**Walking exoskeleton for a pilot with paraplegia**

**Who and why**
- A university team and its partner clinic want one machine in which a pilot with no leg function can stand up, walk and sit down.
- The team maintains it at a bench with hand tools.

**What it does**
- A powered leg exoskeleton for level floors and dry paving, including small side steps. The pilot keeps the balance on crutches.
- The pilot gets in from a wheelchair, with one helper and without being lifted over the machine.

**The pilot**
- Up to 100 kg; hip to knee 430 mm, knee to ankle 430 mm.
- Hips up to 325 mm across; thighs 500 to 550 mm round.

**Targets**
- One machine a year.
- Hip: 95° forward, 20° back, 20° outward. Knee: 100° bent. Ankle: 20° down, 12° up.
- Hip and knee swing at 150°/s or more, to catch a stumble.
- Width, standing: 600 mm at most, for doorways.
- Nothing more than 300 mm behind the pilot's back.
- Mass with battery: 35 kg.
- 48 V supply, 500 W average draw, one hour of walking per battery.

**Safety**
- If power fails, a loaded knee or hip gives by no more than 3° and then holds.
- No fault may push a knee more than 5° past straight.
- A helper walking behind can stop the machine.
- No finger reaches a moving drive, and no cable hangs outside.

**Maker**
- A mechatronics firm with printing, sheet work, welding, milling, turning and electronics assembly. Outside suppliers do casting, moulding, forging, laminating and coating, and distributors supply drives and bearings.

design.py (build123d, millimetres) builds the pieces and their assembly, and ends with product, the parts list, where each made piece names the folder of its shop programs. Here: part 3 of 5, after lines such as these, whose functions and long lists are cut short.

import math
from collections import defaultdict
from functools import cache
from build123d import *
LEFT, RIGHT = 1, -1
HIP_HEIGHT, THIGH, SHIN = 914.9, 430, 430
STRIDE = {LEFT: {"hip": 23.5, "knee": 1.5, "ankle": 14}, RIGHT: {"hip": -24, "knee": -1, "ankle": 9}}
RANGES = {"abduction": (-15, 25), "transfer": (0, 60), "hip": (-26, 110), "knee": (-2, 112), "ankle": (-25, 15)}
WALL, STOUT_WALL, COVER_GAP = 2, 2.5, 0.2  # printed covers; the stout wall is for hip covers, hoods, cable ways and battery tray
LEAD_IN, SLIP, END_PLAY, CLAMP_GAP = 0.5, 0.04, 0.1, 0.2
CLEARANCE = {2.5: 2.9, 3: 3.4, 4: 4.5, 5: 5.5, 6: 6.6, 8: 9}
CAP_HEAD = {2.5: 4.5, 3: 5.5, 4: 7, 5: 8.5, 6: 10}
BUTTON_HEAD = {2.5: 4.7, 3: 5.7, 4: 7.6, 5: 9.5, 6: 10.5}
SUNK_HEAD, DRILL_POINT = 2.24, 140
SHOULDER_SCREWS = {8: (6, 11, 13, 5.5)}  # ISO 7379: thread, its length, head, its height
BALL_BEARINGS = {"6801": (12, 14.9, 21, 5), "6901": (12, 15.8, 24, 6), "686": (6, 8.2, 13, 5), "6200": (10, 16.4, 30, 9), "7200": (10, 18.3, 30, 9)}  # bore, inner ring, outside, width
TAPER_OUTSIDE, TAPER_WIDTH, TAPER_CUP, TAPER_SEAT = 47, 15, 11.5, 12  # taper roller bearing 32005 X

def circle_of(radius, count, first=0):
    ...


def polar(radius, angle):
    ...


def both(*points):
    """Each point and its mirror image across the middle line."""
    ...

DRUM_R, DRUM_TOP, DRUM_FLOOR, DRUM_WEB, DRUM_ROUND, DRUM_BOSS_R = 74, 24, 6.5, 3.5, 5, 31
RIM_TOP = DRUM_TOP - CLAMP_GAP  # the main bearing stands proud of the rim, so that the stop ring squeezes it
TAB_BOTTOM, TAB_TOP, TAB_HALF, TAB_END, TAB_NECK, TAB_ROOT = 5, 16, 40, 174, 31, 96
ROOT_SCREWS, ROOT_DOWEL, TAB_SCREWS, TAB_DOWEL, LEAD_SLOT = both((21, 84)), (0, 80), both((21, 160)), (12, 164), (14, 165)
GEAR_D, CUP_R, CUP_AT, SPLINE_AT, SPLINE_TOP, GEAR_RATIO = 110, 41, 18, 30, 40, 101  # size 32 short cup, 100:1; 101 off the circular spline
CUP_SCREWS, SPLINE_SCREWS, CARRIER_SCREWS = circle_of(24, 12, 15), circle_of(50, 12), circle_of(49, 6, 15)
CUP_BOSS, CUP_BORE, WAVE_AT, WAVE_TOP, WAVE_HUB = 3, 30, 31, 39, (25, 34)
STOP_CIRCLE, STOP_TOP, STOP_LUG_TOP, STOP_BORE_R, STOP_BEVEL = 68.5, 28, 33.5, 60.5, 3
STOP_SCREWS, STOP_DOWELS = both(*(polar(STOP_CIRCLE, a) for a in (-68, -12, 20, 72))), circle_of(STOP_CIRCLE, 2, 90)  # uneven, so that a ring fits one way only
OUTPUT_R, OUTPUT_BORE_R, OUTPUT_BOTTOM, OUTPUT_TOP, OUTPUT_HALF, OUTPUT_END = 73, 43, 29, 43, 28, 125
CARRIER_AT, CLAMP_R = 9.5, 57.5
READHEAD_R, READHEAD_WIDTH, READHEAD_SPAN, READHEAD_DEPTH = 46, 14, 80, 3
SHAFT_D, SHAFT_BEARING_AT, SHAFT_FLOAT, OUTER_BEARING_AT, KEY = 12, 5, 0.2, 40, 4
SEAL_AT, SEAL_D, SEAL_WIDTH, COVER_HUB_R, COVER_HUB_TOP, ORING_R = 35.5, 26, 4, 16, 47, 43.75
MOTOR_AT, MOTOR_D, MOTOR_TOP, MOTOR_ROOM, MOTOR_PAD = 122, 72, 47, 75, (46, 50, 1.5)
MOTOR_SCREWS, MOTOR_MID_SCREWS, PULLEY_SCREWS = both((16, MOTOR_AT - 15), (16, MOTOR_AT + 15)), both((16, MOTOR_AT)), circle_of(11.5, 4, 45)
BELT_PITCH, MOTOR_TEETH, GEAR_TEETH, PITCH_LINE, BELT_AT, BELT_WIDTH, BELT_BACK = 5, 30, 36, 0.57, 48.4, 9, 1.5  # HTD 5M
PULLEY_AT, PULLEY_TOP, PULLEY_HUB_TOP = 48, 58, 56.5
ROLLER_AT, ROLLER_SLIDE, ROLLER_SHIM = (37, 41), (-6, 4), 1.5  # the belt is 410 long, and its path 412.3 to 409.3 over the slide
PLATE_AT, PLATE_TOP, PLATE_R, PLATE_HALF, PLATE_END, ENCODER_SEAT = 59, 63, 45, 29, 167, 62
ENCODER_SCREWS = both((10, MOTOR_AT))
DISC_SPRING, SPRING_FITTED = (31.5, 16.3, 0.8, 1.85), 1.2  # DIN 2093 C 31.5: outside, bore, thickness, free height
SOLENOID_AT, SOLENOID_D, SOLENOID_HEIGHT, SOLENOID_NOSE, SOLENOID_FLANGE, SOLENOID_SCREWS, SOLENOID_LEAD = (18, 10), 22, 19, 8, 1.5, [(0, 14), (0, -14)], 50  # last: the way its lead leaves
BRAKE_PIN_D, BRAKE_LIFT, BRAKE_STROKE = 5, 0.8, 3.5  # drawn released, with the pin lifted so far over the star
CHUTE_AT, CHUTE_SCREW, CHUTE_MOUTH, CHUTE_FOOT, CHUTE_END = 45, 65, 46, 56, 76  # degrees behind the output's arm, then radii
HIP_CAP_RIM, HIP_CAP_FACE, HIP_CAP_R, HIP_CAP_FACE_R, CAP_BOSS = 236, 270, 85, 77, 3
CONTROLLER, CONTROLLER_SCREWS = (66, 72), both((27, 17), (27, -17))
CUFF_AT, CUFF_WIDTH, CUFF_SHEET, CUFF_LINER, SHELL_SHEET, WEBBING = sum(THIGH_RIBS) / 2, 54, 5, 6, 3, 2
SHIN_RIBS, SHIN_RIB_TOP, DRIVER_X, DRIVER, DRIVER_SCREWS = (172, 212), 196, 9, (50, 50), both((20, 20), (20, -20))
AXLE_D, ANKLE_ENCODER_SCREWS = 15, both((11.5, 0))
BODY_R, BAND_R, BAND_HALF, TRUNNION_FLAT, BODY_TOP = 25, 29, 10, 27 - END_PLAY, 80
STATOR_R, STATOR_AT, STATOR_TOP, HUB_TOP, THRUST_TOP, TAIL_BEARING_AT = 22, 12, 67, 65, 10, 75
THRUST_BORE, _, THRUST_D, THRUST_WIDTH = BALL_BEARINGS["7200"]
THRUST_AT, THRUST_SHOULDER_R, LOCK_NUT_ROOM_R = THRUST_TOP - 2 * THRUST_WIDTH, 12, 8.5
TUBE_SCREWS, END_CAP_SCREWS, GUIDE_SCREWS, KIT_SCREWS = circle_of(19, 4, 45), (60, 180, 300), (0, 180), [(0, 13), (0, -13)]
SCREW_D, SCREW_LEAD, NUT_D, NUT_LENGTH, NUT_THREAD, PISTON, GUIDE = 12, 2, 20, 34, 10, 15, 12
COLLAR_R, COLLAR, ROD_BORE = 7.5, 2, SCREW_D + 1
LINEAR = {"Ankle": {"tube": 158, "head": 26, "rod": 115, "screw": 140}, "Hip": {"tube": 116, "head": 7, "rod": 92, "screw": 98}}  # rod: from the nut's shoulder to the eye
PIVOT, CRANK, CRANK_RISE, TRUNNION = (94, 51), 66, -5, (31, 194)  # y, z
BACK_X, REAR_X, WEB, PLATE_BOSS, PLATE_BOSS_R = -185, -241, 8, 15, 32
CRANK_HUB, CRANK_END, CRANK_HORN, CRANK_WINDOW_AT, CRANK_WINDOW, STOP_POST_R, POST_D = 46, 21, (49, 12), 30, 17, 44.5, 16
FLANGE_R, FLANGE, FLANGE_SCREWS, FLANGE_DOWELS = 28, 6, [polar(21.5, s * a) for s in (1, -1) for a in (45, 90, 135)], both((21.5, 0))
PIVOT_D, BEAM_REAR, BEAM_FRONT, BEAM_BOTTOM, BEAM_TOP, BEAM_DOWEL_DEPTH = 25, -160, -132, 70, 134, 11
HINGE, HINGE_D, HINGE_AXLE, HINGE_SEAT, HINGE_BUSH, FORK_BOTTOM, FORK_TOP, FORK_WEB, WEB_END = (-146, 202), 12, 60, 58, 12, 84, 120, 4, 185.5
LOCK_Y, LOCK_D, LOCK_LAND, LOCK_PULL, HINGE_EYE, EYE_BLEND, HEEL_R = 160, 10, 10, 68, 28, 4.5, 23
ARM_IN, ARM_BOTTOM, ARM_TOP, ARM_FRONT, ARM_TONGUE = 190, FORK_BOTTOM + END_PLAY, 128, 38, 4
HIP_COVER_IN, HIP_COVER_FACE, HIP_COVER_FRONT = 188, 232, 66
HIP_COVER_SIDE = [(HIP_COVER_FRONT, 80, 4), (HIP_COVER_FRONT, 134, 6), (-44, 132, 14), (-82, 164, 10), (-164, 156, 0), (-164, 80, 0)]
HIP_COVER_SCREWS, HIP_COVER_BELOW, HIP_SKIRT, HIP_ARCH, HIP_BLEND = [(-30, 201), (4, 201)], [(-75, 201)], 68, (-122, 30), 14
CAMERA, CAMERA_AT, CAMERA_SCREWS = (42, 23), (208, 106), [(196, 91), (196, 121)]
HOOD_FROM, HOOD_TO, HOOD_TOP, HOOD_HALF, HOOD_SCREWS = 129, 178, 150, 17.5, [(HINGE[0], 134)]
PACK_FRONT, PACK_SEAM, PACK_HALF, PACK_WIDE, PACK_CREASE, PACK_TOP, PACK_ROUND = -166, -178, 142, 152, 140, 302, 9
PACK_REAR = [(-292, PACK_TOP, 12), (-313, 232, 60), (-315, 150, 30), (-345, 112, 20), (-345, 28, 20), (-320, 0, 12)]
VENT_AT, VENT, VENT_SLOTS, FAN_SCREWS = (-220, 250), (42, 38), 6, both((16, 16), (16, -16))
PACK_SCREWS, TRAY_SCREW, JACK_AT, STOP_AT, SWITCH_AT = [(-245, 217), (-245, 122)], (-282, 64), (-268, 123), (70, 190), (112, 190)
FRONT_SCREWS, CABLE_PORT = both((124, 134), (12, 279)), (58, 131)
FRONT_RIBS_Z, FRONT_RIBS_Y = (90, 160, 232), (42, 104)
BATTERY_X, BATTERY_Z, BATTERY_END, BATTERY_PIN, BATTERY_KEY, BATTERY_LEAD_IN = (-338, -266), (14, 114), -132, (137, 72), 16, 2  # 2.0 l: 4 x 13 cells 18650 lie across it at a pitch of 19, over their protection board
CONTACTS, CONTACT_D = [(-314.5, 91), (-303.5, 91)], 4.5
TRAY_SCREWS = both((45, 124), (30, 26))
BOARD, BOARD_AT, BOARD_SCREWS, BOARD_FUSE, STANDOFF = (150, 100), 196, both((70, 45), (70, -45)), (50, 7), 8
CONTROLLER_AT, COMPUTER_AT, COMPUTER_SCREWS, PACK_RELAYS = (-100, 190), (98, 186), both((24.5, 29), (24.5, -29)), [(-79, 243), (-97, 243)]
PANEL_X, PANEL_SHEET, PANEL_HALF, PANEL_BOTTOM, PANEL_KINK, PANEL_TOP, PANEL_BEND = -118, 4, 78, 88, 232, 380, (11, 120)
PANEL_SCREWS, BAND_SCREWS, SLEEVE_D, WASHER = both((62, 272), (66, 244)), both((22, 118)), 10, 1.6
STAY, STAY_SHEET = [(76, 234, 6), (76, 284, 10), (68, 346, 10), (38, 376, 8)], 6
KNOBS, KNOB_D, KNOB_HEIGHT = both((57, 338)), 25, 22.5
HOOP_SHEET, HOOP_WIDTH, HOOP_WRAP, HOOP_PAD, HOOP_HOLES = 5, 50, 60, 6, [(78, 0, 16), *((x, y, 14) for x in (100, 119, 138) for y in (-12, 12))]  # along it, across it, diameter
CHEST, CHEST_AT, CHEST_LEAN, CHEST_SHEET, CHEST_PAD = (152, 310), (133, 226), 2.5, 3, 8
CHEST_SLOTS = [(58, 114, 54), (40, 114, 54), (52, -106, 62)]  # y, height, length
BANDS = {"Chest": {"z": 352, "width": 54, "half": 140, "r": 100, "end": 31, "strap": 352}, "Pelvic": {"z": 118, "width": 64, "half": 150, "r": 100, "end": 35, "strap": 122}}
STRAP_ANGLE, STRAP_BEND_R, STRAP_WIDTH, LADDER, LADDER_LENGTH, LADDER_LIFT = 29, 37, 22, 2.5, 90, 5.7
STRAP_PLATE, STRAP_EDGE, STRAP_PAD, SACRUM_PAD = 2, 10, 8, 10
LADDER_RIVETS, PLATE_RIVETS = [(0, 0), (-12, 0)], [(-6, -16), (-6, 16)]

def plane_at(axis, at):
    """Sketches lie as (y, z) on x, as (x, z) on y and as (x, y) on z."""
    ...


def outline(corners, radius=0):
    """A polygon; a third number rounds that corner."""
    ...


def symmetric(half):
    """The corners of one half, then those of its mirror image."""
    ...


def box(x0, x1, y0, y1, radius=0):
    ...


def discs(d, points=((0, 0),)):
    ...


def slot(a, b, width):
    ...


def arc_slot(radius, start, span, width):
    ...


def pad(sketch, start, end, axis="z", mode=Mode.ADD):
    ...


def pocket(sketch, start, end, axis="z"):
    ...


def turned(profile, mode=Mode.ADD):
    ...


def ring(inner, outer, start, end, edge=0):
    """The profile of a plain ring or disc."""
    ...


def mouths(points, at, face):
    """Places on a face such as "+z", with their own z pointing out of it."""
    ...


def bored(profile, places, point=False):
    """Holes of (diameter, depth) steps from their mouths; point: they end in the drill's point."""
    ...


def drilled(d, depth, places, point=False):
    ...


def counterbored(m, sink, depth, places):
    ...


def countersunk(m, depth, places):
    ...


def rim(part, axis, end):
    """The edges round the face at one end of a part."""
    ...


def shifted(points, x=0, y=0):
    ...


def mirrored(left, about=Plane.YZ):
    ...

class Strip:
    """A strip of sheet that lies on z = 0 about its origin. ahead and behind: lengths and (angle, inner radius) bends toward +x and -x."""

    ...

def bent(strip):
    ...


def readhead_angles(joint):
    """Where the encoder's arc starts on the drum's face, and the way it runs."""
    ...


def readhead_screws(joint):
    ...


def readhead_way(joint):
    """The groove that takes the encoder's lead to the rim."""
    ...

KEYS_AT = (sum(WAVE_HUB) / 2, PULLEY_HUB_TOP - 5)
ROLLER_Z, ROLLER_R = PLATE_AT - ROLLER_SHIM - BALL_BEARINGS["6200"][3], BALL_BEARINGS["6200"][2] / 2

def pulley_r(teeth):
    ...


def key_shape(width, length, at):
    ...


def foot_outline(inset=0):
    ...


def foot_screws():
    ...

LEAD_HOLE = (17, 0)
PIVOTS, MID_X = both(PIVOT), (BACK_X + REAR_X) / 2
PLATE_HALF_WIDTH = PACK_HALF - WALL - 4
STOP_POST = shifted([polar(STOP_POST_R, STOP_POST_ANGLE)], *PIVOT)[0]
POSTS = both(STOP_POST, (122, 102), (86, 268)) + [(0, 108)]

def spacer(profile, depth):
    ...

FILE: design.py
def hip_plan(inset):
    front = HIP_COVER_FRONT + 5
    return outline([(front, HIP_COVER_IN - inset), (front, HIP_COVER_FACE - inset), (-119, HIP_COVER_FACE - inset, 8), (-170, HIP_COVER_FACE - 15.5 - inset), (-170, HIP_COVER_IN - inset)])


def hip_skin(inset):
    (x0, z0, _), *rest = HIP_COVER_SIDE
    side = [(x0 - inset, z0 + inset, 4 - inset), (x0 - inset, rest[0][1] - inset, rest[0][2] - inset), *[(x - inset * (k < 2) * 0.4, z - inset, r) for k, (x, z, r) in enumerate(rest[1:-1])], (rest[-1][0], z0 + inset)]
    with BuildPart() as skin:
        pad(outline(side), HIP_COVER_IN - inset, HIP_COVER_FACE - inset, "y")
        fillet([e for e in rim(skin, "y", -1) if e.center().Z > z0 + 1 + inset and e.center().X > -160], 3.5 - inset)
        pad(hip_plan(inset), 0, 200, mode=Mode.INTERSECT)
    return skin.part


def cap_blend(reach):
    """The hollow round that leads from the hip cover's face up to the cap, within reach."""
    r, face = HIP_CAP_R + 1, HIP_COVER_FACE
    section = outline([(r, face - 1), (r + 2 + HIP_BLEND, face - 1), (r + 2 + HIP_BLEND, face), (r + 2, face, HIP_BLEND), (r + 2, face + HIP_BLEND), (r, face + HIP_BLEND)])
    with BuildPart() as blend:
        revolve(Plane.XY * section, Axis.Y)
        pad(reach, face - 1, face + HIP_BLEND, "y", Mode.INTERSECT)
    return blend.part


def hip_cover(side):
    bottom = HIP_COVER_SIDE[0][1]
    with BuildPart() as part:
        add(hip_skin(0))
        add(hip_skin(STOUT_WALL), mode=Mode.SUBTRACT)
        pocket(box(-180, HINGE[0] + 22, 0, HIP_COVER_FACE - 10.5) + box(-OUTPUT_HALF - 36, OUTPUT_HALF + 2, 0, HIP_COVER_FACE - STOUT_WALL) + box(-97, 0, 214, HIP_COVER_FACE - STOUT_WALL), 0, bottom + STOUT_WALL + 0.5)
        pad((hip_plan(0) - hip_plan(STOUT_WALL)) & box(-180, -88, HINGE[1], 300), HIP_SKIRT, bottom + STOUT_WALL + 0.5)
        pocket(discs(2 * HIP_ARCH[1], [(HIP_ARCH[0], bottom - 0.5 - HIP_ARCH[1])]), HINGE[1], HIP_COVER_FACE, "y")
        pocket(box(-180, -160, 0, 300), 0, 200)
        apron = [(-104, bottom + 1), (-92, 70), (-66, 42), (0, 0), (44, 58), (50, bottom + 1)]
        notch = Rot(0, 0, 90 + CHUTE_AT) * box(0, HIP_CAP_R, -12, 12)  # under the cap, the cables rise through it
        pad(outline(apron) - discs(2 * (DRUM_R + 2.5)) - notch, HIP_COVER_FACE - STOUT_WALL, HIP_COVER_FACE, "y")
        add(cap_blend(outline([*apron, (60, 120), (-104, 120)])))
        pad(discs(10, HIP_COVER_SCREWS), ARM_TOP + COVER_GAP, ARM_TOP + 4.5)
        pad(discs(10, HIP_COVER_BELOW), bottom + 1, ARM_BOTTOM - COVER_GAP)
        counterbored(3, 9 - STOUT_WALL - COVER_GAP, 9, mouths(HIP_COVER_SCREWS, ARM_TOP + 9, "+z"))
        counterbored(3, ARM_BOTTOM - COVER_GAP - STOUT_WALL - bottom, ARM_BOTTOM - bottom, mouths(HIP_COVER_BELOW, bottom, "-z"))
        if side == LEFT:  # the depth camera's window
            pocket(slot(*[(CAMERA_AT[0] + k, CAMERA_AT[1]) for k in (-9, 9)], 11), HIP_COVER_FRONT - 5, HIP_COVER_FRONT, "x")
        else:
            pocket(box(HIP_COVER_IN, ARM_IN + ARM_TONGUE + COVER_GAP, ARM_BOTTOM - COVER_GAP, ARM_TOP + COVER_GAP), ARM_FRONT, HIP_COVER_FRONT, "x")
    return part.part


def make_hip_cover():
    return hip_cover(LEFT)


def make_right_hip_cover():
    return mirrored(hip_cover(RIGHT), Plane.XZ)


def make_beam_hood():
    """Covers the cables on the hip beam."""
    with BuildPart() as part:
        for inset, mode in ((0, Mode.ADD), (STOUT_WALL, Mode.SUBTRACT)):
            rear, front, top = HINGE[0] - HOOD_HALF + inset, HINGE[0] + HOOD_HALF - inset, HOOD_TOP - inset
            pad(outline([(rear, BEAM_TOP), (front, BEAM_TOP), (front, top, 5 - inset), (rear, top, 5 - inset)]), HOOD_FROM, HOOD_TO, "y", mode)
        pad(discs(9, HOOD_SCREWS) + discs(13.5, [(HINGE[0], LOCK_Y)]), BEAM_TOP, HOOD_TOP - 1)
        counterbored(3, 2, HOOD_TOP - BEAM_TOP, mouths(HOOD_SCREWS, HOOD_TOP, "+z"))
        drilled(10.5, HOOD_TOP - BEAM_TOP, mouths([(HINGE[0], LOCK_Y)], HOOD_TOP, "+z"))
    return part.part


# ---------------------------------------------------------------- backpack

@cache
def pack_skin(inset):
    side = outline([(PACK_FRONT + 30, 0), (PACK_FRONT + 30, PACK_TOP), *PACK_REAR])
    side = Sketch([Face(side.face().outer_wire().offset_2d(-inset))]) if inset else side
    halves = []
    for half in (PACK_WIDE, PACK_HALF):
        with BuildPart() as slab:
            pad(side, inset - half, half - inset, "y")
            fillet([e for end in (0, -1) for e in rim(slab, "y", end) if e.center().X < PACK_FRONT + 20], PACK_ROUND - inset)
        halves.append(slab.part)
    with BuildPart() as step:
        pad(outline(symmetric([(200, -10), (200, PACK_CREASE - 8 - inset / 3), (PACK_WIDE - inset, PACK_CREASE - 8 - inset / 3), (PACK_HALF - inset - 12, PACK_CREASE + 27 - inset / 3)])), -400, 0, "x")
        add(halves[0], mode=Mode.INTERSECT)
    with BuildPart() as skin:
        add(halves[1])
        add(step.part)
        pocket(box(PACK_SEAM + inset, 0, -200, 200), -10, 400)
    return skin.part


def pack_section(inset):
    return Sketch([Plane.YZ.to_local_coords(pack_skin(inset).faces().sort_by(Axis.X)[-1]).moved(Pos(0, 0, -PACK_SEAM - inset))])


def pack_side(z):
    return PACK_WIDE if z < PACK_CREASE else PACK_HALF


def battery_section(grow=0):
    """One corner is cut, so that the battery goes in one way only."""
    x0, x1, z0, z1 = BATTERY_X[0] - grow, BATTERY_X[1] + grow, BATTERY_Z[0] - grow, BATTERY_Z[1] + grow
    cut = BATTERY_KEY + grow * (2 - math.sqrt(2))
    return outline([(x0, z0 + cut), (x0 + cut, z0), (x1, z0), (x1, z1), (x0, z1)], 6 + grow)


def battery_way(stations, mode):
    """The battery's section through stations of (y, how far it is grown)."""
    loft([(plane_at("y", y) * battery_section(grow)).face() for y, grow in stations], ruled=True, mode=mode)


STOP_X, STOP_WALL, FAN_Y = -316, 5.5, -132


def make_backpack_shell():
    with BuildPart() as part:
        add(pack_skin(0))
        add(pack_skin(WALL), mode=Mode.SUBTRACT)
        for s, screws in ((1, PACK_SCREWS), (-1, PACK_SCREWS[:1])):
            for x, z in screws:
                pad(discs(9, [(x, z)]), s * (PLATE_HALF_WIDTH + COVER_GAP), s * (pack_side(z) - 1), "y")
                counterbored(3, pack_side(z) - PLATE_HALF_WIDTH - 4.5, pack_side(z) - PLATE_HALF_WIDTH, mouths([(x, z)], s * pack_side(z), "+y" if s > 0 else "-y"))
        drilled(CLEARANCE[3], WALL, mouths([TRAY_SCREW], -PACK_WIDE, "-y"))
        for s in (1, -1):  # air goes in on the right and out on the left
            for z in (VENT_AT[1] + VENT[1] * ((k + 0.5) / VENT_SLOTS - 0.5) for k in range(VENT_SLOTS)):
                pocket(box(VENT_AT[0] - VENT[0] / 2, VENT_AT[0] + VENT[0] / 2, z - 2, z + 2, 1.5), s * (PACK_HALF - 4), s * PACK_WIDE, "y")
        pad(discs(7, shifted(FAN_SCREWS, *VENT_AT)), WALL - PACK_HALF - 0.5, FAN_Y, "y")
        drilled(2.2, 7.5, mouths(shifted(FAN_SCREWS, *VENT_AT), FAN_Y, "+y"))
        drilled(8.2, WALL + 2, mouths([JACK_AT], -PACK_WIDE, "-y"))
        battery_way([(PACK_WIDE - 10, 0.6), (PACK_WIDE - WALL + LEAD_IN, 0.6), (PACK_WIDE, 0.6 + BATTERY_LEAD_IN)], Mode.SUBTRACT)
        pad(discs(34, [STOP_AT]) + discs(22, [SWITCH_AT]), STOP_X, STOP_X + STOP_WALL, "x")  # for the stop button and the on/off switch
        pocket(discs(16.2, [STOP_AT]) + discs(12.2, [SWITCH_AT]), STOP_X, STOP_X + 10, "x")
        pocket(discs(8, [BATTERY_PIN]), -350, -335, "x")
    return part.part


def make_backpack_front():
    with BuildPart() as part:
        pad(pack_section(0), PACK_SEAM, PACK_FRONT, "x")
        fillet(rim(part, "x", -1), 6)
        with BuildPart(mode=Mode.SUBTRACT) as room:
            pad(pack_section(WALL), PACK_SEAM, PACK_FRONT - WALL, "x")
            fillet(rim(room, "x", -1), 6 - WALL)
        ribs = [box(7 - PACK_HALF, PACK_HALF - 7, z - 1, z + 1) for z in FRONT_RIBS_Z] + [box(s * y - 1, s * y + 1, FRONT_RIBS_Z[0], PACK_TOP - 8) for y in FRONT_RIBS_Y for s in (1, -1)]
        for rib in ribs:
            pad(rib, PACK_SEAM + 4, PACK_FRONT - 1, "x")
        pocket(discs(14, both(STOP_POST)), PACK_SEAM, PACK_FRONT - WALL, "x")
        pad(discs(9, FRONT_SCREWS), BACK_X + WEB, PACK_FRONT - 1, "x")
        counterbored(3, 3, PACK_FRONT - BACK_X - WEB, mouths(FRONT_SCREWS, PACK_FRONT, "+x"))
        pocket(discs(2 * FLANGE_R + 2, PIVOTS) + discs(POST_D + 1, PANEL_SCREWS + BAND_SCREWS) + discs(26, both(CABLE_PORT)) + discs(15, both(TRUNNION)), PACK_SEAM, PACK_FRONT, "x")
    return part.part


def make_battery_tray():
    web, (x0, x1), (z0, z1) = REAR_X - WEB, BATTERY_X, BATTERY_Z
    end, mouth = -PACK_WIDE + WALL + COVER_GAP, PACK_WIDE - WALL - 6.5
    with BuildPart() as part:
        pad(battery_section(0.4 + STOUT_WALL) + box(x1 - 8, web, z0 - 0.4 - STOUT_WALL, z0 - 0.4) + box(x1 - 8, web, z1 + 0.4, z1 + 0.4 + STOUT_WALL), BATTERY_END - 3, mouth, "y")
        pad(box(-52, 52, z1 + 0.4, TRAY_SCREWS[0][1] + 6) + box(-40, 40, z0 - 0.4 - STOUT_WALL, TRAY_SCREWS[2][1] + 6), web - 4, web, "x")
        pad(discs(11, [TRAY_SCREW]), end, BATTERY_END - 1, "y")
        battery_way([(BATTERY_END, 0.2), (BATTERY_END + 25, 0.2), (BATTERY_END + 50, 0.4), (mouth - 3, 0.4), (mouth, 1.9)], Mode.SUBTRACT)  # it closes in before the contacts meet
        pocket(discs(2 * PLATE_BOSS_R + 2, PIVOTS) + discs(13, POSTS), x1 - 1, web, "x")
        for y in (-80, 0, 80):
            pocket(box(y - 32, y + 32, z0 + BATTERY_KEY + 8, z1 - 12, 10), x0 - 5, x0, "x")
            pocket(box(x0 + 22, x1 - 12, y - 30, y + 30, 10), z0 - 5, z1 + 5)
        pocket(box(-44, 44, z0 + 26, z1 - 20, 10), x1, x1 + 4, "x")
        pocket(discs(8.5, TRAY_SCREWS[2:]), x0 - 5, x1 + 4, "x")  # a driver reaches the lower screws through these
        pocket(box(-322, -296, 84, 98), BATTERY_END - 4, BATTERY_END, "y")
        drilled(CLEARANCE[4], 4, mouths(TRAY_SCREWS, web - 4, "-x"))
        drilled(4, 8, mouths([TRAY_SCREW], end, "-y"))
        pocket(discs(6.3, [BATTERY_PIN]), x0 - 5, x0, "x")
    return part.part


def make_power_board():
    with BuildPart() as part:
        pad(box(-BOARD[0] / 2, BOARD[0] / 2, -BOARD[1] / 2, BOARD[1] / 2, 3), 0, 1.6)
        drilled(3.2, 1.6, mouths(BOARD_SCREWS, 1.6, "+z"))
        drilled(2.4, 1.6, mouths([BOARD_FUSE], 1.6, "+z"))
    return part.part


# ---------------------------------------------------------------- torso fixture

PANEL_ORIGIN = PANEL_SCREWS[0][1]
PANEL_RUN = [PANEL_ORIGIN - PANEL_KINK, (-PANEL_BEND[0], PANEL_BEND[1]), 34, (PANEL_BEND[0], PANEL_BEND[1])]


def panel_strip():
    """Down is ahead; it steps back under the small of the back."""
    strip = Strip(PANEL_SHEET, 2 * PANEL_HALF, [*PANEL_RUN, 1], [PANEL_TOP - PANEL_ORIGIN], corner=10)
    low = strip.at(strip.reach(1)).position
    strip.ways[1][-1] += round(PANEL_ORIGIN - PANEL_BOTTOM - low.X)
    strip.step, strip.flat = -low.Z, lambda z: strip.reach(1) - (strip.at(strip.reach(1)).position.X - (PANEL_ORIGIN - z))
    strip.holes = [(PANEL_ORIGIN - z, y, SLEEVE_D + 0.3) for y, z in PANEL_SCREWS] + [(strip.flat(z), y, SLEEVE_D + 0.3) for y, z in BAND_SCREWS] + [(PANEL_ORIGIN - BANDS["Chest"]["z"] + k, y, 4.1) for y, k in BAND_RIVETS]
    return strip


BAND_RIVETS = both((26, 14), (26, -14))
STAY_RIVETS = shifted(BAND_RIVETS, 0, BANDS["Chest"]["z"])
BACK_PANEL, PAD_Y = panel_strip(), 34
BACK_PAD = Strip(8, 34, [PANEL_RUN[0] - 14, (-PANEL_BEND[0], PANEL_BEND[1] + PANEL_SHEET), 34, (PANEL_BEND[0], PANEL_BEND[1] - 8)], [62], corner=6)
ANCHOR_Y, ANCHOR_SHEET, ANCHOR_FOOT = 67, 3, 8.7
ANCHOR = Strip(ANCHOR_SHEET, 30, [ANCHOR_FOOT, (90 - STRAP_ANGLE, ANCHOR_SHEET), 24], [7], corner=4, k=0.38)
ANCHOR.holes = [(0, k, 4.1) for k in (-9, 9)] + [(ANCHOR.reach(1) - 9, 0, 5.1)]
ANCHOR_APEX = ANCHOR_Y + ANCHOR_FOOT + 2 * ANCHOR_SHEET * math.tan(math.radians(90 - STRAP_ANGLE) / 2)
BAND_X = {"Chest": PANEL_X + PANEL_SHEET, "Pelvic": PANEL_X + PANEL_SHEET - BACK_PANEL.step}
CHEST_FRAME = Pos(CHEST_AT[0], 0, CHEST_AT[1]) * Rot(0, -CHEST_LEAN, 0) * Plane.YZ.location  # x to the left, y up, z forward from its front face


def band_strip(name):
    """Its sides are as long as makes its ends point at the chest plate's edges."""
    band, a = BANDS[name], math.radians(STRAP_ANGLE)
    outer = STRAP_BEND_R + SHELL_SHEET
    edge_x = CHEST_AT[0] - (band["strap"] - CHEST_AT[1]) * math.tan(math.radians(CHEST_LEAN)) - CHEST_SHEET
    edge_y = ANCHOR_APEX + (LADDER_LIFT - STRAP_PLATE) / math.cos(a)
    turn_x = edge_x - (band["half"] - outer * (1 - math.cos(a)) - edge_y) / math.tan(a) - outer * math.sin(a)
    strip = Strip(SHELL_SHEET, band["width"], [band["half"] - band["r"], (90, band["r"] - SHELL_SHEET), turn_x - BAND_X[name] - band["r"], (STRAP_ANGLE, STRAP_BEND_R), band["end"]], corner=5)
    strip.holes = [(s * (strip.reach(1) - STRAP_EDGE + x), band["strap"] - band["z"] + y, 5.1) for x, y in LADDER_RIVETS + PLATE_RIVETS for s in (1, -1)]
    strip.holes += [(*p, 4.1) for p in BAND_RIVETS] if name == "Chest" else [(y, z - band["z"], SLEEVE_D + 0.3) for y, z in BAND_SCREWS]
    return strip


def sleeved(length, sheets):
    """A spacer whose sleeve goes through the plastic, so that its screw bears on metal."""
    return [*ring(0, POST_D / 2, 0, length, LEAD_IN)[:3], (SLEEVE_D / 2, length), (SLEEVE_D / 2, length + sheets, LEAD_IN), (0, length + sheets)]


CHEST_BAND, PELVIC_BAND = band_strip("Chest"), band_strip("Pelvic")
PANEL_SPACER = sleeved(PANEL_X - STAY_SHEET - BACK_X - WEB, STAY_SHEET + PANEL_SHEET)
BAND_SPACER = sleeved(PANEL_X - BACK_PANEL.step - BACK_X - WEB, PANEL_SHEET + SHELL_SHEET)
SACRUM = Strip(SACRUM_PAD, BANDS["Pelvic"]["width"], [BANDS["Pelvic"]["half"] - BANDS["Pelvic"]["r"], (30, BANDS["Pelvic"]["r"] - SHELL_SHEET - SACRUM_PAD), 10], corner=5)
SACRUM.holes = [(y, z - BANDS["Pelvic"]["z"], 19) for y, z in BAND_SCREWS]
HOOP_FLAT, HOOP_R = BANDS["Chest"]["half"] - BANDS["Chest"]["r"], BANDS["Chest"]["r"] - SHELL_SHEET - HOOP_SHEET - 2  # a little tighter than the band, for its straight tips
CHEST_HOOP = Strip(HOOP_SHEET, HOOP_WIDTH, [HOOP_FLAT, (HOOP_WRAP, HOOP_R), 12], holes=[(*p, 4.1) for p in BAND_RIVETS] + [(s * x, y, d) for x, y, d in HOOP_HOLES for s in (1, -1)], corner=10)
HOOP_LINER = Strip(HOOP_PAD, HOOP_WIDTH, [HOOP_FLAT, (HOOP_WRAP, HOOP_R - HOOP_PAD), 12], holes=[(*p, 8) for p in BAND_RIVETS], corner=10)


def make_back_panel():
    return bent(BACK_PANEL)


def back_stay():
    """Behind the panel, it takes the chest band's pull down to the spacers."""
    window = outline(symmetric([(34, 246), (14, 326)]), 8)
    return outline(symmetric(STAY)) - window - discs(SLEEVE_D + 0.3, PANEL_SCREWS)


def make_back_stay():
    with BuildPart() as part:
        pad(back_stay(), 0, STAY_SHEET)
        drilled(4.1, STAY_SHEET, mouths(STAY_RIVETS, STAY_SHEET, "+z"))
        countersunk(6, STAY_SHEET, mouths(KNOBS, STAY_SHEET, "+z"))
    return part.part


def make_back_pad():
    return bent(BACK_PAD)


def make_chest_band():
    return bent(CHEST_BAND)


def make_chest_hoop():
    """Inside the chest band, under its rivets: the band's forward pull bears on it, and not on the plastic round the rivets"""
    return bent(CHEST_HOOP)


def make_hoop_liner():
    """The rivets' heads lie sunk in it"""
    return bent(HOOP_LINER)


def make_pelvic_band():
    return bent(PELVIC_BAND)


def make_sacrum_pad():
    """The pelvic band's screws lie sunk in it"""
    return bent(SACRUM)


def band_end():
    """About the ladder strap's first rivet."""
    return box(-2 * STRAP_EDGE, STRAP_EDGE, -24, 24, 3)


def strap_plate():
    """Spreads a strap's pull over four rivets in the band."""
    return band_end() - discs(5.1, LADDER_RIVETS + PLATE_RIVETS)


def make_strap_plate():
    with BuildPart() as part:
        pad(strap_plate(), 0, STRAP_PLATE)
    return part.part


def make_rivet_pad():
    """Stuck over the rivets' heads inside a band"""
    with BuildPart() as part:
        pad(band_end(), 0, STRAP_PAD)
    return part.part


def make_panel_spacer():
    return spacer(PANEL_SPACER, 17)


def make_band_spacer():
    return spacer(BAND_SPACER, 17)


def make_buckle_anchor():
    return bent(ANCHOR)


def anchor_height(name):
    """Up the leaning plate, so that the buckle is level with its strap."""
    lean, depth = math.radians(CHEST_LEAN), CHEST_SHEET + ANCHOR.at(*ANCHOR.holes[-1][:2]).position.Z
    return (BANDS[name]["strap"] - CHEST_AT[1] + depth * math.sin(lean)) / math.cos(lean)


def chest_plate():
    plan = box(-CHEST[0] / 2, CHEST[0] / 2, -CHEST[1] / 2, CHEST[1] / 2, 8)
    for y, z, length in CHEST_SLOTS:
        for s in (1, -1):
            plan -= slot((s * y, z - length / 2 + 2), (s * y, z + length / 2 - 2), 4)
    return plan - discs(4.1, [(s * ANCHOR_Y, anchor_height(name) + k) for s in (1, -1) for name in BANDS for k in (-9, 9)])


def chest_pad():
    return box(-CHEST[0] / 2 + 1, CHEST[0] / 2 - 1, -CHEST[1] / 2 + 1, CHEST[1] / 2 - 1, 7) - Sketch([box(s * 58, s * 90, anchor_height(name) - 17, anchor_height(name) + 17, 3).face() for s in (1, -1) for name in BANDS])


def make_chest_plate():
    with BuildPart() as part:
        pad(chest_plate(), 0, CHEST_SHEET)
    return part.part


def make_chest_pad():
    with BuildPart() as part:
        pad(chest_pad(), 0, CHEST_PAD)
    return part.part


# ---------------------------------------------------------------- bought parts

def round_part(profile):
    with BuildPart() as part:
        turned(profile)
    return part.part


def hexagon(across):
    return outline(circle_of(across / math.sqrt(3), 6))


def with_socket(profile, key, top, depth):
    with BuildPart() as part:
        turned(profile)
        pocket(hexagon(key), top - depth, top)
    return part.part


def shank(m, length):
    return [(0, -length), (m / 2, -length, 0.12 * m)]


def cap_screw(m, length):
    return with_socket([*shank(m, length), (m / 2, 0), (CAP_HEAD[m] / 2, 0), (CAP_HEAD[m] / 2, m, 0.1 * m), (0, m)], 0.8 * m, m, 0.55 * m)


def button_screw(m, length):
    r, high = BUTTON_HEAD[m] / 2, 0.55 * m
    return with_socket([*shank(m, length), (m / 2, 0), (r, 0), (r, 0.15 * high), (0.9 * r, 0.4 * high), (0.42 * r, high), (0, high)], 0.6 * m, high, 0.6 * high)


def sunk_screw(m, length):
    return with_socket([*shank(m, length), (m / 2, (1 - SUNK_HEAD) * m / 2), (SUNK_HEAD * m / 2, 0), (0, 0)], 0.64 * m, 0, 0.44 * m)


def shoulder_screw(d, length):
    m, thread, head, high = SHOULDER_SCREWS[d]
    return with_socket([*shank(m, length + thread), (m / 2, -length), (d / 2 - 0.02, -length), (d / 2 - 0.02, 0), (head / 2, 0), (head / 2, high, 0.5), (0, high)], d / 2, high, d * 0.4)


def set_screw(m, length):
    return with_socket([*shank(m, length), (m / 2, 0), (0, 0)], m / 2, 0, 0.58 * m)


def tapping_screw(d, length):
    return round_part([*shank(d, length), (d / 2, 0), (2.8, 0), (2.8, 2.2, 0.8), (0, 2.2)])


def nut(m, across, high):
    with BuildPart() as part:
        pad(hexagon(across) - discs(m), 0, high)
    return part.part


def lock_nut(m, across, high, collar):
    with BuildPart() as part:
        add(nut(m, across, high))
        turned([(m / 2, high), (0.47 * across, high), (0.4 * across, high + collar), (m / 2, high + collar)])
    return part.part


def dowel(d, length):
    return round_part(ring(0, d / 2 + 0.005, 0, length, 0.1 * d))


def rivet(d, grip):
    return round_part([(0, -grip - 0.6 * d), (0.6 * d, -grip - 0.425 * d), (0.875 * d, -grip), (d / 2, -grip), (d / 2, 0), (0.875 * d, 0), (0.6 * d, 0.425 * d), (0, 0.6 * d)])


def insert(m, length):
    return round_part(ring(m / 2, (m + 1) / 2, -length, 0))


def key(width, high, length):
    with BuildPart() as part:
        pad(key_shape(width - 0.02, length - 0.2, 0), 0, high, "y")
    return part.part


def bush(bore, length, flange=0):
    """A plain bearing with a wall of 1; its flange lies under z = 0."""
    inner, outer = bore / 2 + 0.01, bore / 2 + 1
    return round_part([(inner, -1), (flange / 2, -1), (flange / 2, 0), (outer, 0), (outer, length, 0.3), (inner, length)] if flange else ring(inner, outer, 0, length, 0.3))


def inner_ring(code):
    bore, shoulder, _, width = BALL_BEARINGS[code]
    return round_part(ring(bore / 2, shoulder / 2, 0, width, 0.2))


def outer_ring(code):
    _, shoulder, outside, width = BALL_BEARINGS[code]
    seal, lip = shoulder / 2 + 0.1, (shoulder + 3 * outside) / 8
    return round_part([(seal, 0.3), (lip, 0.3), (lip, 0), (outside / 2, 0, 0.2), (outside / 2, width, 0.2), (lip, width), (lip, width - 0.3), (seal, width - 0.3)])


def taper_cup():
    return round_part([(19.5, 0), (TAPER_OUTSIDE / 2, 0, 0.3), (TAPER_OUTSIDE / 2, TAPER_CUP, 0.3), (22.3, TAPER_CUP)])


def taper_cone():
    """With its rollers and their cage."""
    return round_part([(PIVOT_D / 2, 0, 0.3), (15.5, 0), (15.5, 0.5), (19.55, 0.5), (22.23, TAPER_CUP), (22.23, 13), (18, 13), (18, TAPER_WIDTH), (PIVOT_D / 2, TAPER_WIDTH, 0.3)])


def lock_pin(d, grip):
    """A ball-lock pin with its knob and push button; its balls, just past the grip, are left out"""
    return round_part([(0, -grip - 6), (d / 2 - 0.03, -grip - 6, 1), (d / 2 - 0.03, 0), (0.8 * d, 0), (0.8 * d, 3), (0.6 * d, 5), (d, 10), (d, 13, 1), (0.3 * d, 13), (0.3 * d, 16, 0.5), (0, 16)])


def o_ring():
    with BuildPart() as part:
        Torus(ORING_R, 0.75)
    return part.part


def circular_spline():
    with BuildPart() as part:
        turned(ring(CUP_R + 0.2, GEAR_D / 2, SPLINE_AT, SPLINE_TOP, 0.3))
        drilled(CLEARANCE[4], SPLINE_TOP - SPLINE_AT, mouths(SPLINE_SCREWS, SPLINE_TOP, "+z"))
    return part.part

def flexspline():
    with BuildPart() as part:
        turned([(CUP_BORE / 2, CUP_AT), (CUP_R, CUP_AT, 1), (CUP_R, SPLINE_TOP - 0.5), (CUP_R - 0.7, SPLINE_TOP - 0.5), (CUP_R - 0.7, CUP_AT + 0.7, 0.6), (31, CUP_AT + 0.7), (30, CUP_AT + CUP_BOSS), (CUP_BORE / 2, CUP_AT + CUP_BOSS)])
        drilled(CLEARANCE[5], CUP_BOSS, mouths(CUP_SCREWS, CUP_AT, "-z"))
    return part.part


def wave_generator():
    with BuildPart() as part:
        turned([((SHAFT_D + SLIP) / 2, WAVE_HUB[0]), (12, WAVE_HUB[0]), (12, WAVE_AT), (CUP_R - 0.8, WAVE_AT), (CUP_R - 0.8, WAVE_TOP), (27, WAVE_TOP), (27, WAVE_HUB[1]), ((SHAFT_D + SLIP) / 2, WAVE_HUB[1])])
        pocket(box(-KEY / 2, KEY / 2, 0, SHAFT_D / 2 + 1.8), *WAVE_HUB)
    return part.part


def drone_stator():
    """About the motor's axis."""
    with BuildPart() as part:
        turned([(4.05, TAB_TOP), (28, TAB_TOP), (28, TAB_TOP + 6), (31, TAB_TOP + 6), (31, MOTOR_TOP - 5), (16, MOTOR_TOP - 5), (16, MOTOR_TOP - 8.2), (4.05, MOTOR_TOP - 8.2)])
        pad(box(-4.5, 4.5, 20, 45), TAB_TOP, TAB_TOP + 3.5)
        drilled(4, 9, mouths(shifted(MOTOR_SCREWS + MOTOR_MID_SCREWS, 0, -MOTOR_AT), TAB_TOP, "-z"))
    return part.part


def drone_rotor():
    with BuildPart() as part:
        turned([(0, TAB_TOP + 1), (4, TAB_TOP + 1), (4, MOTOR_TOP - 8), (15, MOTOR_TOP - 8), (15, MOTOR_TOP - 3), (31.5, MOTOR_TOP - 3), (31.5, TAB_TOP + 5), (MOTOR_D / 2, TAB_TOP + 5),
                (MOTOR_D / 2, MOTOR_TOP, 1.5), (4.98, MOTOR_TOP), (4.98, MOTOR_TOP + 2), (0, MOTOR_TOP + 2)])
        pocket(discs(12, circle_of(23, 8)), MOTOR_TOP - 3, MOTOR_TOP)
        drilled(3, 7, mouths(PULLEY_SCREWS, MOTOR_TOP, "+z"))
    return part.part


def belt():
    """Round both pulleys and past the tensioner; drawn without its teeth"""
    def path(grow):
        wheels = [(Vector(0, 0), pulley_r(GEAR_TEETH) + grow), (Vector(ROLLER_AT), -(ROLLER_R + BELT_BACK - grow)), (Vector(0, MOTOR_AT), pulley_r(MOTOR_TEETH) + grow)]
        runs = []
        for (a, ra), (b, rb) in zip(wheels, wheels[1:] + wheels[:1]):
            way = b - a
            out = Vector(polar(1, math.degrees(math.atan2(way.Y, way.X) - math.acos((ra - rb) / way.length))))
            runs.append((a + out * ra, b + out * rb))
        arcs = [Edge.make_tangent_arc(a[1], a[1] - a[0], b[0]) for a, b in zip(runs, runs[1:] + runs[:1])]
        return Sketch([Face(Wire([*(Edge.make_line(*run) for run in runs), *arcs]))])
    with BuildPart() as part:
        pad(path(BELT_BACK) - path(0), BELT_AT, BELT_AT + BELT_WIDTH)
    return part.part


def disc_spring():
    """On the star; drawn a little into the cap that it presses on."""
    (outside, bore, sheet, _), top = DISC_SPRING, SPRING_FITTED + CLAMP_GAP
    return round_part([(outside / 2, 0), (outside / 2, sheet), (bore / 2, top), (bore / 2, top - sheet)])


PLUNGER_R, PLUNGER_FLOOR, PLUNGER_TOP = 4.5, 2, 13


def brake_solenoid():
    """On its flange; its nose sits in the outer plate and takes the pin's side load."""
    nose, bore = PLATE_AT - PLATE_TOP, (BRAKE_PIN_D + SLIP) / 2
    with BuildPart() as part:
        pad(slot(*SOLENOID_SCREWS, 6) - discs(2 * PLUNGER_R), 0, SOLENOID_FLANGE)
        turned([(bore, nose), ((SOLENOID_NOSE - SLIP) / 2, nose, 0.3), ((SOLENOID_NOSE - SLIP) / 2, 0), (SOLENOID_D / 2, 0), (SOLENOID_D / 2, SOLENOID_HEIGHT, LEAD_IN), (0, SOLENOID_HEIGHT),
                (0, PLUNGER_TOP), (PLUNGER_R + 0.1, PLUNGER_TOP), (PLUNGER_R + 0.1, PLUNGER_FLOOR), (bore, PLUNGER_FLOOR)])
        drilled(CLEARANCE[2.5], SOLENOID_FLANGE, mouths(SOLENOID_SCREWS, SOLENOID_FLANGE, "+z"))
    return part.part


def brake_pin():
    tip, collar = PULLEY_HUB_TOP + BRAKE_LIFT - PLATE_TOP, PLUNGER_FLOOR + BRAKE_STROKE
    return round_part([(0, tip), (BRAKE_PIN_D / 2, tip, 0.2), (BRAKE_PIN_D / 2, collar), (PLUNGER_R, collar), (PLUNGER_R, PLUNGER_TOP), (0, PLUNGER_TOP)])


def readhead():
    """The arc-shaped board of a joint's absolute encoder; it runs clockwise from +x."""
    with BuildPart() as part:
        pad(arc_slot(READHEAD_R, 0, -READHEAD_SPAN, READHEAD_WIDTH - 1), READHEAD_DEPTH - 1.6, READHEAD_DEPTH)
        pad(discs(8, [polar(READHEAD_R, -READHEAD_SPAN / 2)]), READHEAD_DEPTH, CARRIER_AT - 2.3)  # 0.3 from the magnet ring
        drilled(CLEARANCE[2.5], 1.6, mouths([polar(READHEAD_R, -READHEAD_SPAN * k) for k in (0.1, 0.9)], READHEAD_DEPTH, "+z"))
    return part.part


def encoder_plug():
    """The flat plug and strain relief of a joint encoder's lead; it lies in the drum's groove, along +x."""
    with BuildPart() as part:
        pad(box(READHEAD_WIDTH / 2, 52, -4, 4, 1.5), 0, READHEAD_DEPTH)
    return part.part


def casing(size):
    with BuildPart() as part:
        pad(box(-size[0] / 2, size[0] / 2, -size[1] / 2, size[1] / 2, 1), 0, size[2])
    return part.part


def ball_knob():
    with BuildPart() as part:
        with Locations((0, 0, KNOB_HEIGHT - KNOB_D / 2)):
            Sphere(KNOB_D / 2)
        split(bisect_by=Plane.XY)
        drilled(6, 9, mouths([(0, 0)], 0, "-z"))
    return part.part


def motor_encoder():
    with BuildPart() as part:
        pad(box(-14, 14, -12, 20, 4), 0, 1.6)
        pad(box(-3, 3, -3, 3), -2.5, 0)
        pad(box(-6, 6, 13, 19), 1.6, 4.6)
        drilled(CLEARANCE[2.5], 1.6, mouths(shifted(ENCODER_SCREWS, 0, -MOTOR_AT), 1.6, "+z"))
    return part.part


def pivot_readhead():
    with BuildPart() as part:
        pad(box(-12, 12, -11, 10, 2), 0, 1.6)
        pad(box(-4, 4, -10, -5) + box(-5, 5, 4, 10), 1.6, 4)
        drilled(CLEARANCE[2.5], 1.6, mouths(both((8, 0)), 1.6, "+z"))
    return part.part


def ankle_encoder():
    with BuildPart() as part:
        turned(ring(0, 14.5, 0, 5, 0.5))
        bored([(5.2, 0), (5.2, 2), (CLEARANCE[2.5], 2), (CLEARANCE[2.5], 5)], mouths(ANKLE_ENCODER_SCREWS, 5, "+z"))
    return part.part


def kit_encoder():
    with BuildPart() as part:
        turned([(0, 0), (19, 0), (19, 16, 3), (0, 16)])
        pocket(slot(LEAD_HOLE, (25, 0), 9), 0, 16)
        counterbored(3, 9, 16, mouths(KIT_SCREWS, 16, "+z"))
    return part.part


def module(size, screws, m, blocks):
    """A bought board on its four feet, with its plugs and larger parts as (x0, x1, y0, y1, top)."""
    with BuildPart() as part:
        pad(discs(2 * m, screws), 0, 3)
        pad(box(-size[0] / 2, size[0] / 2, -size[1] / 2, size[1] / 2, 3), 3, 4.6)
        for *plan, top in blocks:
            pad(box(*plan), 4.6, top)
        drilled(CLEARANCE[m], 4.6, mouths(screws, 0, "-z"))
    return part.part


PLUG_TOP = 14


def motor_controller():
    return module(CONTROLLER, CONTROLLER_SCREWS, 3, [(-32, 32, -35, -25, PLUG_TOP), (-32, 32, 25, 35, PLUG_TOP), (-20, 20, -18, 18, 12)])


def motor_driver():
    return module(DRIVER, DRIVER_SCREWS, 3, [(-15, 15, -24, -16, PLUG_TOP), (-15, 15, 16, 24, PLUG_TOP), (-24, -16, -13, 13, PLUG_TOP), (-10, 20, -11, 11, 10)])


def computer():
    return module((56, 84), COMPUTER_SCREWS, 2.5, [(-27, 27, -41, -33, PLUG_TOP), (-27, 27, 33, 41, PLUG_TOP), (-19, 19, -22, 22, 18)])


def ball_screw(joint):
    with BuildPart() as part:
        end = -LINEAR[joint]["screw"]
        turned([(0, end), (SCREW_D / 2, end, 1), (SCREW_D / 2, THRUST_AT - COLLAR), (COLLAR_R, THRUST_AT - COLLAR), (COLLAR_R, THRUST_AT), (THRUST_BORE / 2, THRUST_AT),
                (THRUST_BORE / 2, THRUST_TOP - LEAD_IN), (4, THRUST_TOP - LEAD_IN), (4, TAIL_BEARING_AT), (3, TAIL_BEARING_AT), (3, BODY_TOP), (0, BODY_TOP)])
        pocket(key_shape(2, 14, STATOR_AT + 10), 2.8, 5, "y")
    return part.part


def ball_nut():
    return round_part([(SCREW_D / 2 + 0.05, -8), (9, -8, 0.4), (9, 0), (NUT_D / 2, 0), (NUT_D / 2, NUT_LENGTH - 8), (SCREW_D / 2 + 0.05, NUT_LENGTH - 8)])


def battery():
    middle = BATTERY_X[1] - 30
    with BuildPart() as part:
        battery_way([(BATTERY_END, -BATTERY_LEAD_IN), (BATTERY_END + BATTERY_LEAD_IN, 0), (PACK_WIDE, 0)], Mode.ADD)
        pocket(box(middle - 20, middle + 20, 48, 80, 8), PACK_WIDE - 14, PACK_WIDE, "y")
        pad(box(middle - 4, middle + 4, 48, 80), PACK_WIDE - 4, PACK_WIDE, "y")
        pocket(box(-319.2, -298.8, 86.8, 95.2), BATTERY_END, BATTERY_END + 8.2, "y")
        bored([(CONTACT_D + 2, 0), (CONTACT_D, 1), (CONTACT_D, 6.8)], mouths(CONTACTS, BATTERY_END + 8.2, "-y"))
        pocket(discs(6.2, [BATTERY_PIN]), BATTERY_X[0], BATTERY_X[0] + 12, "x")
        pocket(discs(9, [BATTERY_PIN]), BATTERY_X[0] + 2.8, BATTERY_X[0] + 12, "x")  # the pin's balls lock in here
    return part.part


def battery_socket():
    with BuildPart() as part:
        pad(box(-324, -294, 82, 100), BATTERY_END - 12, BATTERY_END - 3, "y")
        pad(box(-322, -296, 84, 98), BATTERY_END - 3, BATTERY_END, "y")
        pad(box(-319, -299, 87, 95), BATTERY_END, BATTERY_END + 8, "y")
        chamfer(rim(part, "y", -1), 1)
        pocket(discs(CONTACT_D, CONTACTS), BATTERY_END - 11, BATTERY_END + 8, "y")
        pocket(discs(CONTACT_D + 0.5, [(x, BATTERY_END - 8) for x, _ in CONTACTS]), CONTACTS[0][1], 100)
    return part.part


def fan():
    with BuildPart() as part:
        pad(box(-20, 20, -20, 20, 3) - discs(37.5) + discs(20) + box(-19.5, 19.5, -1.5, 1.5) + box(-1.5, 1.5, -19.5, 19.5), 0, 10)
        drilled(3.2, 10, mouths(FAN_SCREWS, 10, "+z"))
    return part.part


def depth_camera():
    with BuildPart() as part:
        pad(box(-CAMERA[0] / 2, CAMERA[0] / 2, -CAMERA[0] / 2, CAMERA[0] / 2, 4), 0, CAMERA[1])
        pad(discs(8, both((9, 0))), CAMERA[1], CAMERA[1] + 1)
        counterbored(3, 4, CAMERA[1], mouths(shifted(CAMERA_SCREWS, -CAMERA_AT[0], -CAMERA_AT[1]), CAMERA[1], "+z"))
    return part.part


def standoff():
    with BuildPart() as part:
        pad(hexagon(5.5), 0, STANDOFF)
        pad(discs(3), -6, 0)
        drilled(3, 6.5, mouths([(0, 0)], STANDOFF, "+z"))
    return part.part


def pressure_sole(side):
    """A film with eight measuring points."""
    with BuildPart() as part:
        pad(foot_outline(2) - discs(12, [(x, side * y) for x, y in foot_screws()]), 0, 0.8)
        pad(discs(18, [(x, 0) for x in (-22, 100, 175, 200)] + [(x, y) for x in (122, 152) for y in (-22, 22)]), 0.8, 1)
    return part.part


def buckle():
    """A ratchet buckle with its ribbed lever and its release tab; it lies under z = 0, and its strap comes from +x and runs on over the rivet."""
    with BuildPart() as part:
        pad(box(-8, 8, -12, 12, 3), -2, 0)
        pad(outline([(5, 0), (44, 0), (44, -11), (30, -17, 4), (12, -15, 4), (5, -11)]), -14, 14, "y")
        pad(outline([(36, -11), (44, -9.5), (56, -13, 0.5), (56, -15, 0.5), (42, -12.5)]), -STRAP_WIDTH / 2, STRAP_WIDTH / 2, "y")
        for x in (16, 21, 26):
            pocket(box(x - 1, x + 1, -10, 10), -18, -14.5)
        pocket(box(0, 50, -STRAP_WIDTH / 2 - 1.2, STRAP_WIDTH / 2 + 1.2), -LADDER_LIFT - LADDER - 0.8, -2)
        drilled(5.1, 2, mouths([(0, 0)], 0, "+z"))
    return part.part


def ladder_strap(length):
    with BuildPart() as part:
        pad(box(-2 * STRAP_EDGE, length, -STRAP_WIDTH / 2, STRAP_WIDTH / 2, 3), -LADDER, 0)
        for x in range(14, length - 3, 4):
            pocket(outline([(x, -LADDER), (x + 3, -LADDER), (x, 0.8 - LADDER)]), -8, 8, "y")
        drilled(5.1, LADDER, mouths(LADDER_RIVETS, 0, "+z"))
    return part.part


# ---------------------------------------------------------------- putting it together

PLACES, BODIES = defaultdict(list), defaultdict(list, pelvis=[])
JOINS, JOINTS, STOPS, LOOPS, COUPLES, DRIVES, CABLES, ORDER, TOOLS = ([] for _ in range(9))
SIDE = {LEFT: "left", RIGHT: "right"}
PELVIS = Pos(0, 0, HIP_HEIGHT)
UP, DOWN = (0, 0, 1), (0, 0, -1)


def point(frame, *p):
    return [round(v, 4) for v in (frame * Pos(*p)).position]


def toward(frame, way):
    return [round(v, 6) for v in (frame * Pos(way)).position - frame.position]


def facing(origin, z, x):
    return Plane(origin, x_dir=x, z_dir=z).location


def aimed(place, target):
    """The place turned about its z until its x points at the target."""
    to = (place.inverse() * target).position
    return place * Rot(0, 0, math.degrees(math.atan2(to.Y, to.X)))


def handed(side, place, across=0):
    """The place on the right side that mirrors one on the left; across: 0 on a leg, 1 on the pelvis."""
    if side == LEFT:
        return place
    flip, p = lambda v: Vector([-c if k == across else c for k, c in enumerate(v)]), Plane(place)
    return facing(flip(p.origin), flip(p.z_dir), flip(p.x_dir) * (1 if across else -1))


def own(side, piece):
    """The name of a handed piece."""
    return piece if side == LEFT else f"Right {piece.lower()}"


def copy_of(body, piece, place):
    PLACES[piece].append(place)
    BODIES[body].append(f"{piece}-{len(PLACES[piece])}")
    return BODIES[body][-1]


def fit(steps, body, piece, places, way=UP, travel=45, join=None):
    """Puts copies of a piece in from way, which is in the piece's own axes. join: (copy, kind)."""
    names, batches = [], defaultdict(list)
    for place in places if isinstance(places, list) else [places]:
        names.append(copy_of(body, piece, place))
        batches[tuple(round(v, 5) + 0.0 for v in toward(place, way))].append(names[-1])
        if join:
            JOINS.append([names[-1], *join])
    steps += [{"put": batch, "from": list(way), "travel": travel} if steps else {"put": batch} for way, batch in batches.items()]
    return names if isinstance(places, list) else names[0]


def fit_unit(steps, parts, way=UP, travel=45):
    """The (body, piece, place) parts of one bought unit, in one step."""
    names = [copy_of(*part) for part in parts]
    steps.append({"put": names, "from": toward(parts[0][2], way), "travel": travel} if steps else {"put": names})
    return names


def fit_bearing(steps, code, place, outer_body, inner_body, way=UP, travel=45):
    return fit_unit(steps, [(outer_body, f"Outer ring {code}", place), (inner_body, f"Inner ring {code}", place)], way, travel)


def fit_group(steps, name, group, frame, way=UP, travel=80):
    steps += [{"group": name, "steps": group}, {"put": [f"@{name}"], "from": toward(frame, way), "travel": travel} if steps else {"put": [f"@{name}"]}]


def on(frame, points, at, face="+z"):
    return [frame * place for place in mouths(points, at, face)]


def hinge(name, parent, child, frame, way=UP, **more):
    JOINTS.append({"name": name, "type": "hinge", "on": parent, "moves": child, "at": point(frame, 0, 0, 0), "axis": toward(frame, way), **more})


def from_pose(joint, side):
    return [end - STRIDE[side].get(joint, 0) for end in RANGES[joint]]


def cable(d, finish, *legs):
    """legs: (body, frame, points); the cable runs smoothly through the points, and three more numbers give its heading at one."""
    way = [(body, Vector(point(frame, *p[:3])), p[3:] and toward(frame, p[3:])) for body, frame, points in legs for p in points]
    unit = lambda a, b: (way[b][1] - way[a][1]).normalized()
    heading = lambda k: (unit(max(k - 1, 0), k + (k == 0)) + unit(k - (k == len(way) - 1), min(k + 1, len(way) - 1))).normalized()
    CABLES.append({"d": d, "finish": finish, "through": [[body, list(p), [round(v, 4) for v in given or heading(k)]] for k, (body, p, given) in enumerate(way)]})


def rotary_unit(name, joint, side, unit, output, thigh, link_body):
    """A hip or knee unit without its belt and outer plate: the steps, its output ring and its motor pulley."""
    steps, shaft, motor = [], f"{name} input", f"{name} motor"
    drum = fit(steps, thigh, f"{joint} drum", unit)
    JOINS.append([fit_bearing(steps, "6801", unit * Pos(0, 0, SHAFT_BEARING_AT), thigh, shaft)[0], drum, "press"])
    fit(steps, thigh, "Joint encoder", unit * Rot(0, 0, readhead_angles(joint)[0]), DOWN, join=(drum, "glue"))  # bedded in silicone, which shuts its window to the grease
    fit(steps, thigh, "Button screw M2.5x5", on(unit, readhead_screws(joint), READHEAD_DEPTH - 1.6, "-z"))
    fit(steps, thigh, "Encoder plug", aimed(*(unit * Pos(*p) for p in readhead_way(joint))), DOWN, join=(drum, "glue"))
    group = []
    carrier = fit(group, link_body, "Ring carrier", output)
    fit(group, link_body, "Encoder ring", output, DOWN, join=(carrier, "glue"))
    fit_unit(group, [(thigh, "Cross roller outer ring", unit), (link_body, "Cross roller inner ring", output)])
    fit_group(steps, f"{name} main bearing", group, unit)
    fit(steps, thigh, "Dowel 4x12", on(unit, STOP_DOWELS, STOP_TOP - 12), join=(drum, "press"))
    fit(steps, thigh, own(side, f"{joint} stop ring"), unit)
    fit(steps, thigh, "Sunk screw M4x12", on(unit, STOP_SCREWS, STOP_TOP))
    ring_copy = fit(steps, link_body, "Output ring", output)
    fit(steps, link_body, "Screw M4x14", on(output, CARRIER_SCREWS, SPLINE_AT - 5.5))
    cup = fit(steps, thigh, "Flexspline", unit)
    fit(steps, thigh, "Cup clamp", unit)
    fit(steps, thigh, "Screw M5x20", on(unit, CUP_SCREWS, 8, "-z"))
    spline = fit(steps, link_body, "Circular spline", output)
    group, keys = [], [unit * Pos(0, SHAFT_D / 2 - 2.5, at) for at in KEYS_AT]
    input_shaft = fit(group, shaft, "Input shaft", unit)
    fit(group, shaft, "Key 4x4x8", keys[0], (0, 1, 0), 12)
    fit_group(steps, f"{name} input shaft", group, unit)
    wave = fit(steps, shaft, "Wave generator", unit)
    fit(steps, shaft, "Seal sleeve", unit, join=(input_shaft, "glue"))  # the compound seals its bore
    group = []
    cover = fit(group, link_body, "Grease cover", output)
    JOINS.append([fit_bearing(group, "6901", output * Pos(0, 0, OUTER_BEARING_AT), link_body, shaft, DOWN)[0], cover, "press"])
    fit(group, link_body, "Shaft seal", output, DOWN, join=(cover, "press"))
    fit(group, link_body, "O-ring", output * Pos(0, 0, SPLINE_TOP + 0.6), DOWN)
    fit_group(steps, f"{name} grease cover", group, unit)
    fit(steps, link_body, "Screw M4x25", on(output, SPLINE_SCREWS, OUTPUT_TOP))
    fit(steps, shaft, "Key 4x4x8", keys[1], (0, 1, 0), 12)
    at_motor = unit * Pos(0, MOTOR_AT)
    drive = fit_unit(steps, [(thigh, "Drone motor stator", at_motor), (motor, "Drone motor rotor", at_motor)])
    fit(steps, thigh, "Screw M4x12", on(unit, MOTOR_SCREWS + (MOTOR_MID_SCREWS if joint == "Hip" else []), TAB_BOTTOM + 5.5, "-z"))
    small = fit(steps, motor, "Motor pulley", at_motor)
    fit(steps, motor, "Screw M3x12", on(at_motor, PULLEY_SCREWS, PULLEY_TOP - 4))
    fit(steps, motor, "Encoder magnet", at_motor * Pos(0, 0, PULLEY_TOP - 2.5), join=(small, "glue"))
    fit(steps, thigh, "Dowel 6x16", on(unit, [ROOT_DOWEL], RIM_TOP - 6.5) + on(unit, [TAB_DOWEL], TAB_TOP - 6.5), join=(drum, "press"))
    hinge(shaft, thigh, shaft, unit)
    hinge(motor, thigh, motor, at_motor)
    COUPLES.append({"follows": shaft, "drive": name, "ratio": side * GEAR_RATIO, "between": [wave, cup if joint == "Hip" else spline], "unit": True})
    DRIVES.append({"joint": name, "by": drive, "rated": 120, "peak": 250, "speed": 175, "brake": True})
    return steps, ring_copy, small


def fit_solenoid(steps, name, side, unit, thigh):
    """On the side of the axis that the leg's cables leave free."""
    place, brake = unit * Pos(-side * SOLENOID_AT[0], SOLENOID_AT[1], PLATE_TOP), f"{name} brake"
    case, pin = fit_unit(steps, [(thigh, "Brake solenoid", place), (f"{brake} pin", "Brake pin", place)])
    fit(steps, thigh, "Button screw M2.5x5", on(place, SOLENOID_SCREWS, SOLENOID_FLANGE))
    JOINTS.append({"name": brake, "type": "slide", "on": thigh, "moves": f"{brake} pin", "at": point(place, 0, 0, 0), "axis": toward(place, DOWN), "range": [0, BRAKE_STROKE], "holds_by": [pin, case]})
    STOPS.extend({"joint": brake, "at": end, "between": [pin, case]} for end in (0, BRAKE_STROKE))
